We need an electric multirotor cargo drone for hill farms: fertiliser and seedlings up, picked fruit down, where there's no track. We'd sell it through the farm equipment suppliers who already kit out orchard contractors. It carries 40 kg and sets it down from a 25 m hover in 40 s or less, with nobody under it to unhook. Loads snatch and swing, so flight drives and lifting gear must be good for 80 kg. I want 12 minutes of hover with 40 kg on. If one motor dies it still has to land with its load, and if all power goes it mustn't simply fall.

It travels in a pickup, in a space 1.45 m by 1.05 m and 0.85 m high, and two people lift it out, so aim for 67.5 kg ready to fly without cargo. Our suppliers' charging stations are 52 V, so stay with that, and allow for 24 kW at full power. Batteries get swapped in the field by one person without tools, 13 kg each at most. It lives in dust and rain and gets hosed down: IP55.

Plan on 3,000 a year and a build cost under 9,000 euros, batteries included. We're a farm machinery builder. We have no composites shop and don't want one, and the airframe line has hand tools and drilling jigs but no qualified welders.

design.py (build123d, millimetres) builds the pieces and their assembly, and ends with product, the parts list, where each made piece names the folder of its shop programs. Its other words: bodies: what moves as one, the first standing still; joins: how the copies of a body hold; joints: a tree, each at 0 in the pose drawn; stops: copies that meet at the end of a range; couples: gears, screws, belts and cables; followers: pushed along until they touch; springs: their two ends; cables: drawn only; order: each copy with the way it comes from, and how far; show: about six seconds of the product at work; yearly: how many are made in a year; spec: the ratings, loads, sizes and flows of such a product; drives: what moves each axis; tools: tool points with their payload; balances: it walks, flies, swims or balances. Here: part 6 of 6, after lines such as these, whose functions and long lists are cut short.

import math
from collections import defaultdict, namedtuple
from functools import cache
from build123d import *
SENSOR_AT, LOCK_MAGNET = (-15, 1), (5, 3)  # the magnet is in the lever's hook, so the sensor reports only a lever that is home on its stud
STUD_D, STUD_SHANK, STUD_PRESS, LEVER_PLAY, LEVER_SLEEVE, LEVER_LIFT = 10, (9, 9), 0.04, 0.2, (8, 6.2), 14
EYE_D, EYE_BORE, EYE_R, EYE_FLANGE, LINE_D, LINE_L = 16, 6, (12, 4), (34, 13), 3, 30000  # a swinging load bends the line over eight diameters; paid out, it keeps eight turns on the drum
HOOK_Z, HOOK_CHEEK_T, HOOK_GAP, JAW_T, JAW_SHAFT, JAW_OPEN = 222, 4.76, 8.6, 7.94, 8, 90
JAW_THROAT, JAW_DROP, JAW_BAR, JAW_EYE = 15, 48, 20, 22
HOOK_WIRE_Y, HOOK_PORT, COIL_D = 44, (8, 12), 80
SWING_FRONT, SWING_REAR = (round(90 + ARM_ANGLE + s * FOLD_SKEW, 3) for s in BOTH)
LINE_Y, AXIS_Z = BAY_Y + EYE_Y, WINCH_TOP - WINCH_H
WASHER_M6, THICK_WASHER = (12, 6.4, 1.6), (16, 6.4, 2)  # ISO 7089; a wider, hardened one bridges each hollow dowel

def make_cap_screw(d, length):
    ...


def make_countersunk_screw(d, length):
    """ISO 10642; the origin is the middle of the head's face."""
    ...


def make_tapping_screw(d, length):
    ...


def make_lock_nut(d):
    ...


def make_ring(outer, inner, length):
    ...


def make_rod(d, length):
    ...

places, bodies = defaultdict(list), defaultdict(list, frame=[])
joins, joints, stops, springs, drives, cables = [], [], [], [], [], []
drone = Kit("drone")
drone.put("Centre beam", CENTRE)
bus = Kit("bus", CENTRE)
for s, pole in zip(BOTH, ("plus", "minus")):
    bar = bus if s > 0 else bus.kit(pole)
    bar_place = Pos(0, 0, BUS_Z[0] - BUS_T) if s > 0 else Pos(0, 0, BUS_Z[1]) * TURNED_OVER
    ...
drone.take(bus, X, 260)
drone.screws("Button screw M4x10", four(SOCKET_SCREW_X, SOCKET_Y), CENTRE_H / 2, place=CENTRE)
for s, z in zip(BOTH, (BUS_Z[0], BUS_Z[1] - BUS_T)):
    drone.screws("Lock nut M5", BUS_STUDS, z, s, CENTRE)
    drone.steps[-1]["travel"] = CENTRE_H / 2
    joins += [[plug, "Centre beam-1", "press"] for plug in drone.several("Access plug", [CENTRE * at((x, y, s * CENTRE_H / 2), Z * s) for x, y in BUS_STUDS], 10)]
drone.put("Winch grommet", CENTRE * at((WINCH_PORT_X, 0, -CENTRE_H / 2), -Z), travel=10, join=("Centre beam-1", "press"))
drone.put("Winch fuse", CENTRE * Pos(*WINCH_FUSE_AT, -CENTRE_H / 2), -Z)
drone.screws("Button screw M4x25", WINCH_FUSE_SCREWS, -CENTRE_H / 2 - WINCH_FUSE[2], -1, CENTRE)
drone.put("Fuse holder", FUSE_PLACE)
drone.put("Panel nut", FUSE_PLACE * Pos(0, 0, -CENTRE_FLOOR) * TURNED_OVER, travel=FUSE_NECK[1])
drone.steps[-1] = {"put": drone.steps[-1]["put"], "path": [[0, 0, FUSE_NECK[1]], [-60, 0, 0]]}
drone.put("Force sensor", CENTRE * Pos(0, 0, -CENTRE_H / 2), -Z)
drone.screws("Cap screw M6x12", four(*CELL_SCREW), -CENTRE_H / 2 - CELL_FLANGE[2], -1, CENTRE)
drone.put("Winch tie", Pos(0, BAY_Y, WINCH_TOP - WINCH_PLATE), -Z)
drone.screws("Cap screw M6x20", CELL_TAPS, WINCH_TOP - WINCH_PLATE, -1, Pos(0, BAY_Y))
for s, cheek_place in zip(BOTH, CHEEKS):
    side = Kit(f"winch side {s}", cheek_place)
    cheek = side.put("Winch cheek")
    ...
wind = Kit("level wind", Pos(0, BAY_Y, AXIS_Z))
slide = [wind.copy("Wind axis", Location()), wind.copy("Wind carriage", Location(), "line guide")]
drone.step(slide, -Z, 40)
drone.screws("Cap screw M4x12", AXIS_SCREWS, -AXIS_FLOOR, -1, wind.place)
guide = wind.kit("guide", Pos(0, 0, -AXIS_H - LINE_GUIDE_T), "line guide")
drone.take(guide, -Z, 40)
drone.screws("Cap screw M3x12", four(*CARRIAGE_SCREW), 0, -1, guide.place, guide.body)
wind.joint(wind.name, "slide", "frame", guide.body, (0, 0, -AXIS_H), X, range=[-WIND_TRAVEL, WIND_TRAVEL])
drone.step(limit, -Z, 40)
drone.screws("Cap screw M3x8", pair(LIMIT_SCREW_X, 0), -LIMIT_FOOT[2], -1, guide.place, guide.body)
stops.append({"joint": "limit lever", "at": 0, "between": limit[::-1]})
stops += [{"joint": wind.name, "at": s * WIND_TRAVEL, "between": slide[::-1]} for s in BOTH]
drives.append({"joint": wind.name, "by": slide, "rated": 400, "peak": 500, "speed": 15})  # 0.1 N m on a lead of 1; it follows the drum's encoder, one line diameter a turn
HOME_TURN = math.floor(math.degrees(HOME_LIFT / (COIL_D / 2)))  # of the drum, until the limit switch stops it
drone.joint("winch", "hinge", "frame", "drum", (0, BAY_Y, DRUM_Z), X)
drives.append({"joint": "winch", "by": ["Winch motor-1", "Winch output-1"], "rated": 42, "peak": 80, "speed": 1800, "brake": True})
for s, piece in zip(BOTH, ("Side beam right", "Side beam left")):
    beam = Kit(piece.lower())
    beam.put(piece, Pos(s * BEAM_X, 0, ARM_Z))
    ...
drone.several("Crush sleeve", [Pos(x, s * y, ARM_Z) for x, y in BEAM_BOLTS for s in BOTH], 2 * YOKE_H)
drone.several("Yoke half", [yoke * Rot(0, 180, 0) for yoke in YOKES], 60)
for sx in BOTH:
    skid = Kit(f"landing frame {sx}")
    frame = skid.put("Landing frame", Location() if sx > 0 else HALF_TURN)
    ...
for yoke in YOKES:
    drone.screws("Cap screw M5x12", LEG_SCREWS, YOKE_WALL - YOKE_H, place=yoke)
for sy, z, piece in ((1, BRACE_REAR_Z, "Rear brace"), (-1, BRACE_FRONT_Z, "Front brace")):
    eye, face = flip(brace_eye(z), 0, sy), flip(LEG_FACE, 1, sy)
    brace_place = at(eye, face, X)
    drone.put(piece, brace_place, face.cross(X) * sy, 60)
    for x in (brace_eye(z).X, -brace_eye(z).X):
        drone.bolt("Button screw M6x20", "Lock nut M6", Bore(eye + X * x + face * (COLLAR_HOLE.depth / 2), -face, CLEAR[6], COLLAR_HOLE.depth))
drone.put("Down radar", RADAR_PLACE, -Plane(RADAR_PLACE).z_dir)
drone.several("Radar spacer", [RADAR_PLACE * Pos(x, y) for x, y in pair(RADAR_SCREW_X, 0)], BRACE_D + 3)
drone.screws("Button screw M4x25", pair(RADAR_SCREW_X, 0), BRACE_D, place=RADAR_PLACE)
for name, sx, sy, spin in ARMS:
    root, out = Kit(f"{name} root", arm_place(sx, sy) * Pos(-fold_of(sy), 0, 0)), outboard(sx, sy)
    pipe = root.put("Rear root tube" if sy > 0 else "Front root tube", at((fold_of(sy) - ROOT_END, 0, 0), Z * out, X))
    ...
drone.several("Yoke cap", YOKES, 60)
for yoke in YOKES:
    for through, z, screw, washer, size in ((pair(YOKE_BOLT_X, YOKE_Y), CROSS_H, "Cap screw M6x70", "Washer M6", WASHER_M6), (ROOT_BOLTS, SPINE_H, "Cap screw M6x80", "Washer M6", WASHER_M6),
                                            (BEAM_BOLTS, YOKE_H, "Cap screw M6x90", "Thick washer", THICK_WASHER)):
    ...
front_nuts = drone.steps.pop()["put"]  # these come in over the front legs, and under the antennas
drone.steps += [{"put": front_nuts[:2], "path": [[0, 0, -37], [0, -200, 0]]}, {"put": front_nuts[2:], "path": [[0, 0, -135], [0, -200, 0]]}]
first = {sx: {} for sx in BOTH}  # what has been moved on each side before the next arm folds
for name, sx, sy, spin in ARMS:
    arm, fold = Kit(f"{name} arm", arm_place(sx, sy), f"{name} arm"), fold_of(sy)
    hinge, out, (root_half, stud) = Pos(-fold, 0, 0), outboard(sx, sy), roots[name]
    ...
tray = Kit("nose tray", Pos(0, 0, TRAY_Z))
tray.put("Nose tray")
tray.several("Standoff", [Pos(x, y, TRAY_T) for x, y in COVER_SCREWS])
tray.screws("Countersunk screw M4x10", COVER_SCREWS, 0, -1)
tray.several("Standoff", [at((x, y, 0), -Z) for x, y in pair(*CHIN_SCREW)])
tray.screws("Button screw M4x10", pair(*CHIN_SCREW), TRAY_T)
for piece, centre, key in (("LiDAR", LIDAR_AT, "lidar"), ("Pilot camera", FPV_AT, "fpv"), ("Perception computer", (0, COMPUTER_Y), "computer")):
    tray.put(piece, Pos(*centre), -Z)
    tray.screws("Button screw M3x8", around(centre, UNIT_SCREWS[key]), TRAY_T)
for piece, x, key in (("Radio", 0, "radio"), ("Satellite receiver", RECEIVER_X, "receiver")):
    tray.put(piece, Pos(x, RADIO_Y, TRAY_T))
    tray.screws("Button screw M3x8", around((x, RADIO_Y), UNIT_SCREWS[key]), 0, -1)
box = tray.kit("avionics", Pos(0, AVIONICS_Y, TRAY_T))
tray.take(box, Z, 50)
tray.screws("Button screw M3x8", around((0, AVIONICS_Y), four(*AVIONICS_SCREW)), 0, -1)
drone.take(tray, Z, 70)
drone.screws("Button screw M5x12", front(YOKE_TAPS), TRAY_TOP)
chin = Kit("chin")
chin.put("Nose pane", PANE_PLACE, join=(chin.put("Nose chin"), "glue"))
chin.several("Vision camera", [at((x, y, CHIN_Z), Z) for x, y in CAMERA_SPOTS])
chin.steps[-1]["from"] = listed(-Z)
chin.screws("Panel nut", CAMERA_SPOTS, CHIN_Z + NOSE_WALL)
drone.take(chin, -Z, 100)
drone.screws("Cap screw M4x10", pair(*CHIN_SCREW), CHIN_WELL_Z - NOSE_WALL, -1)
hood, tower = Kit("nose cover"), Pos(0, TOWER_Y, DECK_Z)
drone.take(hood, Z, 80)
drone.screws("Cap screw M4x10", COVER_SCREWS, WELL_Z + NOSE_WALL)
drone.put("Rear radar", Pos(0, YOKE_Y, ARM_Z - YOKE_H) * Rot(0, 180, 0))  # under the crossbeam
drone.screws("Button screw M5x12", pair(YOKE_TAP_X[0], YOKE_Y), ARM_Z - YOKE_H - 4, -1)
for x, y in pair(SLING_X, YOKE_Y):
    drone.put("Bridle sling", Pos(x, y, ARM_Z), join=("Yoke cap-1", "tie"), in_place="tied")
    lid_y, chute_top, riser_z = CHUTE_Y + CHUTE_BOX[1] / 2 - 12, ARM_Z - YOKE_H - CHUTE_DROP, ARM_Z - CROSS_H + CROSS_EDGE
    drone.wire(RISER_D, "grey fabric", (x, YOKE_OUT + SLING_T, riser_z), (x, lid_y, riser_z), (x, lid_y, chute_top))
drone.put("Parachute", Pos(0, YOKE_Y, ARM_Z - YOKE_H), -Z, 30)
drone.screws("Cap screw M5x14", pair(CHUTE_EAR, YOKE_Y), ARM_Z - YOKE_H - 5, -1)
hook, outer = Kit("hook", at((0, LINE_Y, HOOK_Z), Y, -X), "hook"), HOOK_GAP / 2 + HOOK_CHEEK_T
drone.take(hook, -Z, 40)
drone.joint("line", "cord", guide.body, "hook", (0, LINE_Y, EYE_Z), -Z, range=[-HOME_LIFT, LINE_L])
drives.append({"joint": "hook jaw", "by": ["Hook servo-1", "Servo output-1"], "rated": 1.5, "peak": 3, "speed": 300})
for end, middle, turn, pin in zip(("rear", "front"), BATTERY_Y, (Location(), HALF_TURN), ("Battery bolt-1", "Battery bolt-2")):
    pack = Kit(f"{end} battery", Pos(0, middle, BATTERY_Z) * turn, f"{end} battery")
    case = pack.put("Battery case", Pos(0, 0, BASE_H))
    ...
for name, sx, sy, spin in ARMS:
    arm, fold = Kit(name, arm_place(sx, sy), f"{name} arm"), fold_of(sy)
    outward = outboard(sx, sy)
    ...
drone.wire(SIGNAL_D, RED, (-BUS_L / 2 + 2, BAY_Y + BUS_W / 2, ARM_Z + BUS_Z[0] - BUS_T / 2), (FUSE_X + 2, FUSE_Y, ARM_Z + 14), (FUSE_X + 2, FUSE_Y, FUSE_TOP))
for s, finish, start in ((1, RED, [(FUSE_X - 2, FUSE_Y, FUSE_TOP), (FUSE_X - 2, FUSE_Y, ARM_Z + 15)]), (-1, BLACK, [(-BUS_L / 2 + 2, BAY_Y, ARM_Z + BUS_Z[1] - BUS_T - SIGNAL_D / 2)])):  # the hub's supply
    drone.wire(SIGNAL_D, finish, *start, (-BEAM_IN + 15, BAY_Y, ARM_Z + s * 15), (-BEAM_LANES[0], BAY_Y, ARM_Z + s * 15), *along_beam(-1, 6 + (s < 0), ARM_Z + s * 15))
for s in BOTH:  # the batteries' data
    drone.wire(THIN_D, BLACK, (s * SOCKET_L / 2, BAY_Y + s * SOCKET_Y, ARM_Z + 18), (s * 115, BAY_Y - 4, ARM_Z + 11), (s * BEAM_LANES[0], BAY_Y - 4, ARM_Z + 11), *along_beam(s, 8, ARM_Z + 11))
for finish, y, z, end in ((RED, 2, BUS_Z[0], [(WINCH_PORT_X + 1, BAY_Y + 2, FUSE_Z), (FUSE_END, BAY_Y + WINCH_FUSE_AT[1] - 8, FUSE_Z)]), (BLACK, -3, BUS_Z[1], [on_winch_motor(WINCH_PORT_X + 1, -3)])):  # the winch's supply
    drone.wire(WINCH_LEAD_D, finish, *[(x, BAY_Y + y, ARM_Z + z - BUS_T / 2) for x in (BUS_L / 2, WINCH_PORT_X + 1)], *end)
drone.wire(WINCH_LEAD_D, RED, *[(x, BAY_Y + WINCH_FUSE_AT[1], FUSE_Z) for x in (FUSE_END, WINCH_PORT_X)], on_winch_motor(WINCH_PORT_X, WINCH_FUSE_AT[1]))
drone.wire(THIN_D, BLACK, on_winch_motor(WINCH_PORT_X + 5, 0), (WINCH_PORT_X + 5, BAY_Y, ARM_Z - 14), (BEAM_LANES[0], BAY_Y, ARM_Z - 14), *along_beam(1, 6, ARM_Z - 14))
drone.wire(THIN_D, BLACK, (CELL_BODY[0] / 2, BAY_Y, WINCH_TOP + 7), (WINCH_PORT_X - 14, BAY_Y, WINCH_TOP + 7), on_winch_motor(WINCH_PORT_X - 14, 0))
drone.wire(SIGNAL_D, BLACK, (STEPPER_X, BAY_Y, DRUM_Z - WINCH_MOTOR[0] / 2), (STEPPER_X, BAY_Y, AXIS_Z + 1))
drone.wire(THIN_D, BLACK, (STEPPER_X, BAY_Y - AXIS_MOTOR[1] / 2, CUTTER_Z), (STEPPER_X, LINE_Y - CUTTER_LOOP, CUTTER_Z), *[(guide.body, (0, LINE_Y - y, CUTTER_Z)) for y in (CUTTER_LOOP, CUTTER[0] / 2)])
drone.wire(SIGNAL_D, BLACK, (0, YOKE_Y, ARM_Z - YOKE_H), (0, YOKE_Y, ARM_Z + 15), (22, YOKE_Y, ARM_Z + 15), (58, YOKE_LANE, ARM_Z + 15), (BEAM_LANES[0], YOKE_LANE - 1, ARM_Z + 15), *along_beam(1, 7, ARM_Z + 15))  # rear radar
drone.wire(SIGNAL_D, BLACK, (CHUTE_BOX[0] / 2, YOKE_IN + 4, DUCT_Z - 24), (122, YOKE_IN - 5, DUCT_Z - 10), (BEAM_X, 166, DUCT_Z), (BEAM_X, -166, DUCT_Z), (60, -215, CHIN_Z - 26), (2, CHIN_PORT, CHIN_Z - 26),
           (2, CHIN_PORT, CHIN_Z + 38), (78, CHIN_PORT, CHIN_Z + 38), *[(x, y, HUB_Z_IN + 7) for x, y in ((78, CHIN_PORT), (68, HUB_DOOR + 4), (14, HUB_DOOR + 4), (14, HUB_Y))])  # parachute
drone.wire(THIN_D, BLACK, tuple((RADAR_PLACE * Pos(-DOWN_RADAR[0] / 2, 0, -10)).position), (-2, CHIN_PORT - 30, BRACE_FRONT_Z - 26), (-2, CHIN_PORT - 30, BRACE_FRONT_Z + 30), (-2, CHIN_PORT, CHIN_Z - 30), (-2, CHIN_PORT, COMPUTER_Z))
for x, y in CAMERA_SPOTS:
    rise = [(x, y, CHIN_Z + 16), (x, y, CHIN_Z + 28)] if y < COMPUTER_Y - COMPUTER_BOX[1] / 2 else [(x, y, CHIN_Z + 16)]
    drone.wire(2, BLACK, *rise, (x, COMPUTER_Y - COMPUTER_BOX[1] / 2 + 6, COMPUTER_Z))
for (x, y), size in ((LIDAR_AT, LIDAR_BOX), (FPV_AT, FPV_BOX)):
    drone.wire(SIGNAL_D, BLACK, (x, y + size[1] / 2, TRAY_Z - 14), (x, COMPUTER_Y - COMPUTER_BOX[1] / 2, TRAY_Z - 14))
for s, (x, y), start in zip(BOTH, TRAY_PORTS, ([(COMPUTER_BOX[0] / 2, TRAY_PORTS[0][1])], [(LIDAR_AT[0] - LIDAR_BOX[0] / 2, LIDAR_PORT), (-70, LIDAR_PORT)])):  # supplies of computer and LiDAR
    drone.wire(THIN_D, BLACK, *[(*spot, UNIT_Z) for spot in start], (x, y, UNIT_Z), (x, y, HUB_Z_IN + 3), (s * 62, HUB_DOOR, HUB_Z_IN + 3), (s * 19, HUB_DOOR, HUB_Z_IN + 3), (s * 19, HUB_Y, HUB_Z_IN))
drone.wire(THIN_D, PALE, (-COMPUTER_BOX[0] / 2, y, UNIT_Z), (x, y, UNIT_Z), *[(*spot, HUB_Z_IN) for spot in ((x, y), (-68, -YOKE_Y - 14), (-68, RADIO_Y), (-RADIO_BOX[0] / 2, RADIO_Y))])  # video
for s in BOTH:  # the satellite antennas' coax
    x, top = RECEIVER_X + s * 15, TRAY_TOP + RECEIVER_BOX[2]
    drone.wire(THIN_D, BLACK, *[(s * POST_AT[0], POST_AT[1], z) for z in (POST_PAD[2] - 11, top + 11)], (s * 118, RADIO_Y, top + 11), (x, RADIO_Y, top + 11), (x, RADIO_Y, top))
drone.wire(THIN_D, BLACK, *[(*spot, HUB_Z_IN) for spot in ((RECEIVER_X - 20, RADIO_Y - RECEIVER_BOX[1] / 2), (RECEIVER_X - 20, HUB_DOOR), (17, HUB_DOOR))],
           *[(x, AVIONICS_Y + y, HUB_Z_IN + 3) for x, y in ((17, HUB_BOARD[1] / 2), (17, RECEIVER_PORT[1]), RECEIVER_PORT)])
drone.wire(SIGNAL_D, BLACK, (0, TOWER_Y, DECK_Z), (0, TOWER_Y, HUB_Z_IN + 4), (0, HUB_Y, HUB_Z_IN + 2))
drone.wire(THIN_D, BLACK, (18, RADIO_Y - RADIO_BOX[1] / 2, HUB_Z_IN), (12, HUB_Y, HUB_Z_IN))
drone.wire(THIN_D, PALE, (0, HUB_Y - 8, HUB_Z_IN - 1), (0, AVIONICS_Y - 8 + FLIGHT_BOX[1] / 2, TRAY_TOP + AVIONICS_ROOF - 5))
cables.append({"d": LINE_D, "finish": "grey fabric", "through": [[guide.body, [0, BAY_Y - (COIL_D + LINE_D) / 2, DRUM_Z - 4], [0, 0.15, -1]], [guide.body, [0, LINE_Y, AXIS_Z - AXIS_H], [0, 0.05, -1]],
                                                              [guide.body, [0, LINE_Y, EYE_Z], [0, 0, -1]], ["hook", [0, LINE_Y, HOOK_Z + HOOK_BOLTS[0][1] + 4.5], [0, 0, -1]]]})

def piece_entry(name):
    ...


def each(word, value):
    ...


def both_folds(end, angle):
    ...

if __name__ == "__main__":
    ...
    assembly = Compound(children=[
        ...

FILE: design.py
        *[place * make_cap_screw(4, 8) for place in places["Cap screw M4x8"]],  # Cap screw M4x8
        *[place * make_cap_screw(5, 12) for place in places["Cap screw M5x12"]],  # Cap screw M5x12
        *[place * make_cap_screw(5, 14) for place in places["Cap screw M5x14"]],  # Cap screw M5x14
        *[place * make_cap_screw(5, 20) for place in places["Cap screw M5x20"]],  # Cap screw M5x20
        *[place * make_cap_screw(5, 65) for place in places["Cap screw M5x65"]],  # Cap screw M5x65
        *[place * make_cap_screw(5, 70) for place in places["Cap screw M5x70"]],  # Cap screw M5x70
        *[place * make_cap_screw(6, 10) for place in places["Cap screw M6x10"]],  # Cap screw M6x10
        *[place * make_cap_screw(6, 12) for place in places["Cap screw M6x12"]],  # Cap screw M6x12
        *[place * make_cap_screw(6, 16) for place in places["Cap screw M6x16"]],  # Cap screw M6x16
        *[place * make_cap_screw(6, 20) for place in places["Cap screw M6x20"]],  # Cap screw M6x20
        *[place * make_cap_screw(6, 25) for place in places["Cap screw M6x25"]],  # Cap screw M6x25
        *[place * make_cap_screw(6, 70) for place in places["Cap screw M6x70"]],  # Cap screw M6x70
        *[place * make_cap_screw(6, 80) for place in places["Cap screw M6x80"]],  # Cap screw M6x80
        *[place * make_cap_screw(6, 90) for place in places["Cap screw M6x90"]],  # Cap screw M6x90
        *[place * make_countersunk_screw(4, 10) for place in places["Countersunk screw M4x10"]],  # Countersunk screw M4x10
        *[place * make_rod(5, 40) for place in places["Dowel pin 5x40"]],  # Dowel pin 5x40
        *[place * make_rod(*LOCK_MAGNET) for place in places["Lock magnet"]],  # Lock magnet
        *[place * make_lock_nut(4) for place in places["Lock nut M4"]],  # Lock nut M4
        *[place * make_lock_nut(5) for place in places["Lock nut M5"]],  # Lock nut M5
        *[place * make_lock_nut(6) for place in places["Lock nut M6"]],  # Lock nut M6
        *[place * make_tapping_screw(2.9, 9.5) for place in places["Tapping screw 2.9x9.5"]],  # Tapping screw 2.9x9.5
        *[place * make_tapping_screw(3.5, 16) for place in places["Tapping screw 3.5x16"]],  # Tapping screw 3.5x16
        *[place * make_tapping_screw(3.5, 32) for place in places["Tapping screw 3.5x32"]],  # Tapping screw 3.5x32
        *[place * make_ring(*WASHER_M6) for place in places["Washer M6"]],  # Washer M6
        *[place * make_ring(*THICK_WASHER) for place in places["Thick washer"]],  # Thick washer
    ])

product = {
    "name": "Coaxial cargo drone",
    "yearly": 3000,
    "pieces": {name: piece_entry(name) for name in places},
    "bodies": {name: copies for name, copies in bodies.items()},
    "joins": joins,
    "joints": sorted(joints, key=lambda joint: sum(word in joint["name"] for word in ("rotor", "blade", "latch", "jaw"))),
    "stops": stops,
    "springs": springs,
    "drives": drives,
    "followers": [{"joint": "limit lever", "between": ["Limit lever-1", "Hook cover-1"], "toward": -1}],
    "couples": [{"follows": "line", "drive": "winch", "ratio": round(math.radians(COIL_D / 2), 3), "drum": "Winch drum-1"}],
    # Winch, line, hook and rotor drives are sized for 80 kg: twice the 40 kg that is carried at the most, for a load that swings or snatches
    "tools": [{"on": "Hook cheek-1", "at": [0, LINE_Y, HOOK_Z - JAW_DROP - JAW_THROAT], "payload_kg": 80}],
    "balances": True,
    "cables": cables,
    "order": drone.steps,
    "show": [{"move": each("latch", LEVER_LIFT) | each("rotor", lambda joint: (first[1] | first[-1])[joint["name"]]), "seconds": 0.3},
             {"move": both_folds("front", SWING_FRONT), "seconds": 0.7}, {"move": both_folds("rear", SWING_REAR), "seconds": 0.7},
             {"move": both_folds("rear", 0), "seconds": 0.7}, {"move": both_folds("front", 0), "seconds": 0.7}, {"move": each("latch", 0) | each("rotor", 0), "seconds": 0.2},
             {"move": each("blade", lambda joint: sum(joint["range"]) / 2), "seconds": 1},
             {"move": each("rotor", 720) | {"winch": 180, "level wind": LINE_D / 2}, "seconds": 1.5, "steady": True},
             {"move": each("rotor", 1080) | {"hook jaw": JAW_OPEN}, "seconds": 0.75, "steady": True},
             {"move": each("rotor", 1440) | {"winch": -HOME_TURN, "level wind": round(-LINE_D * HOME_TURN / 360, 2), "hook jaw": 0}, "seconds": 0.75, "steady": True}],
    # Only the speed controllers have gaskets. Boards are varnished, and the frame's hollows drain; the sealant of batteries, nose and bus bars isn't drawn
    "spec": {"grams": 67500, "volts": 52, "watts": 24000, "ip": 55,
             "loads": [{"on": "Hook jaw-1", "newtons": 800, "way": [0, 0, -1], "at": [0, LINE_Y, HOOK_Z - JAW_DROP - JAW_THROAT]}]},
}
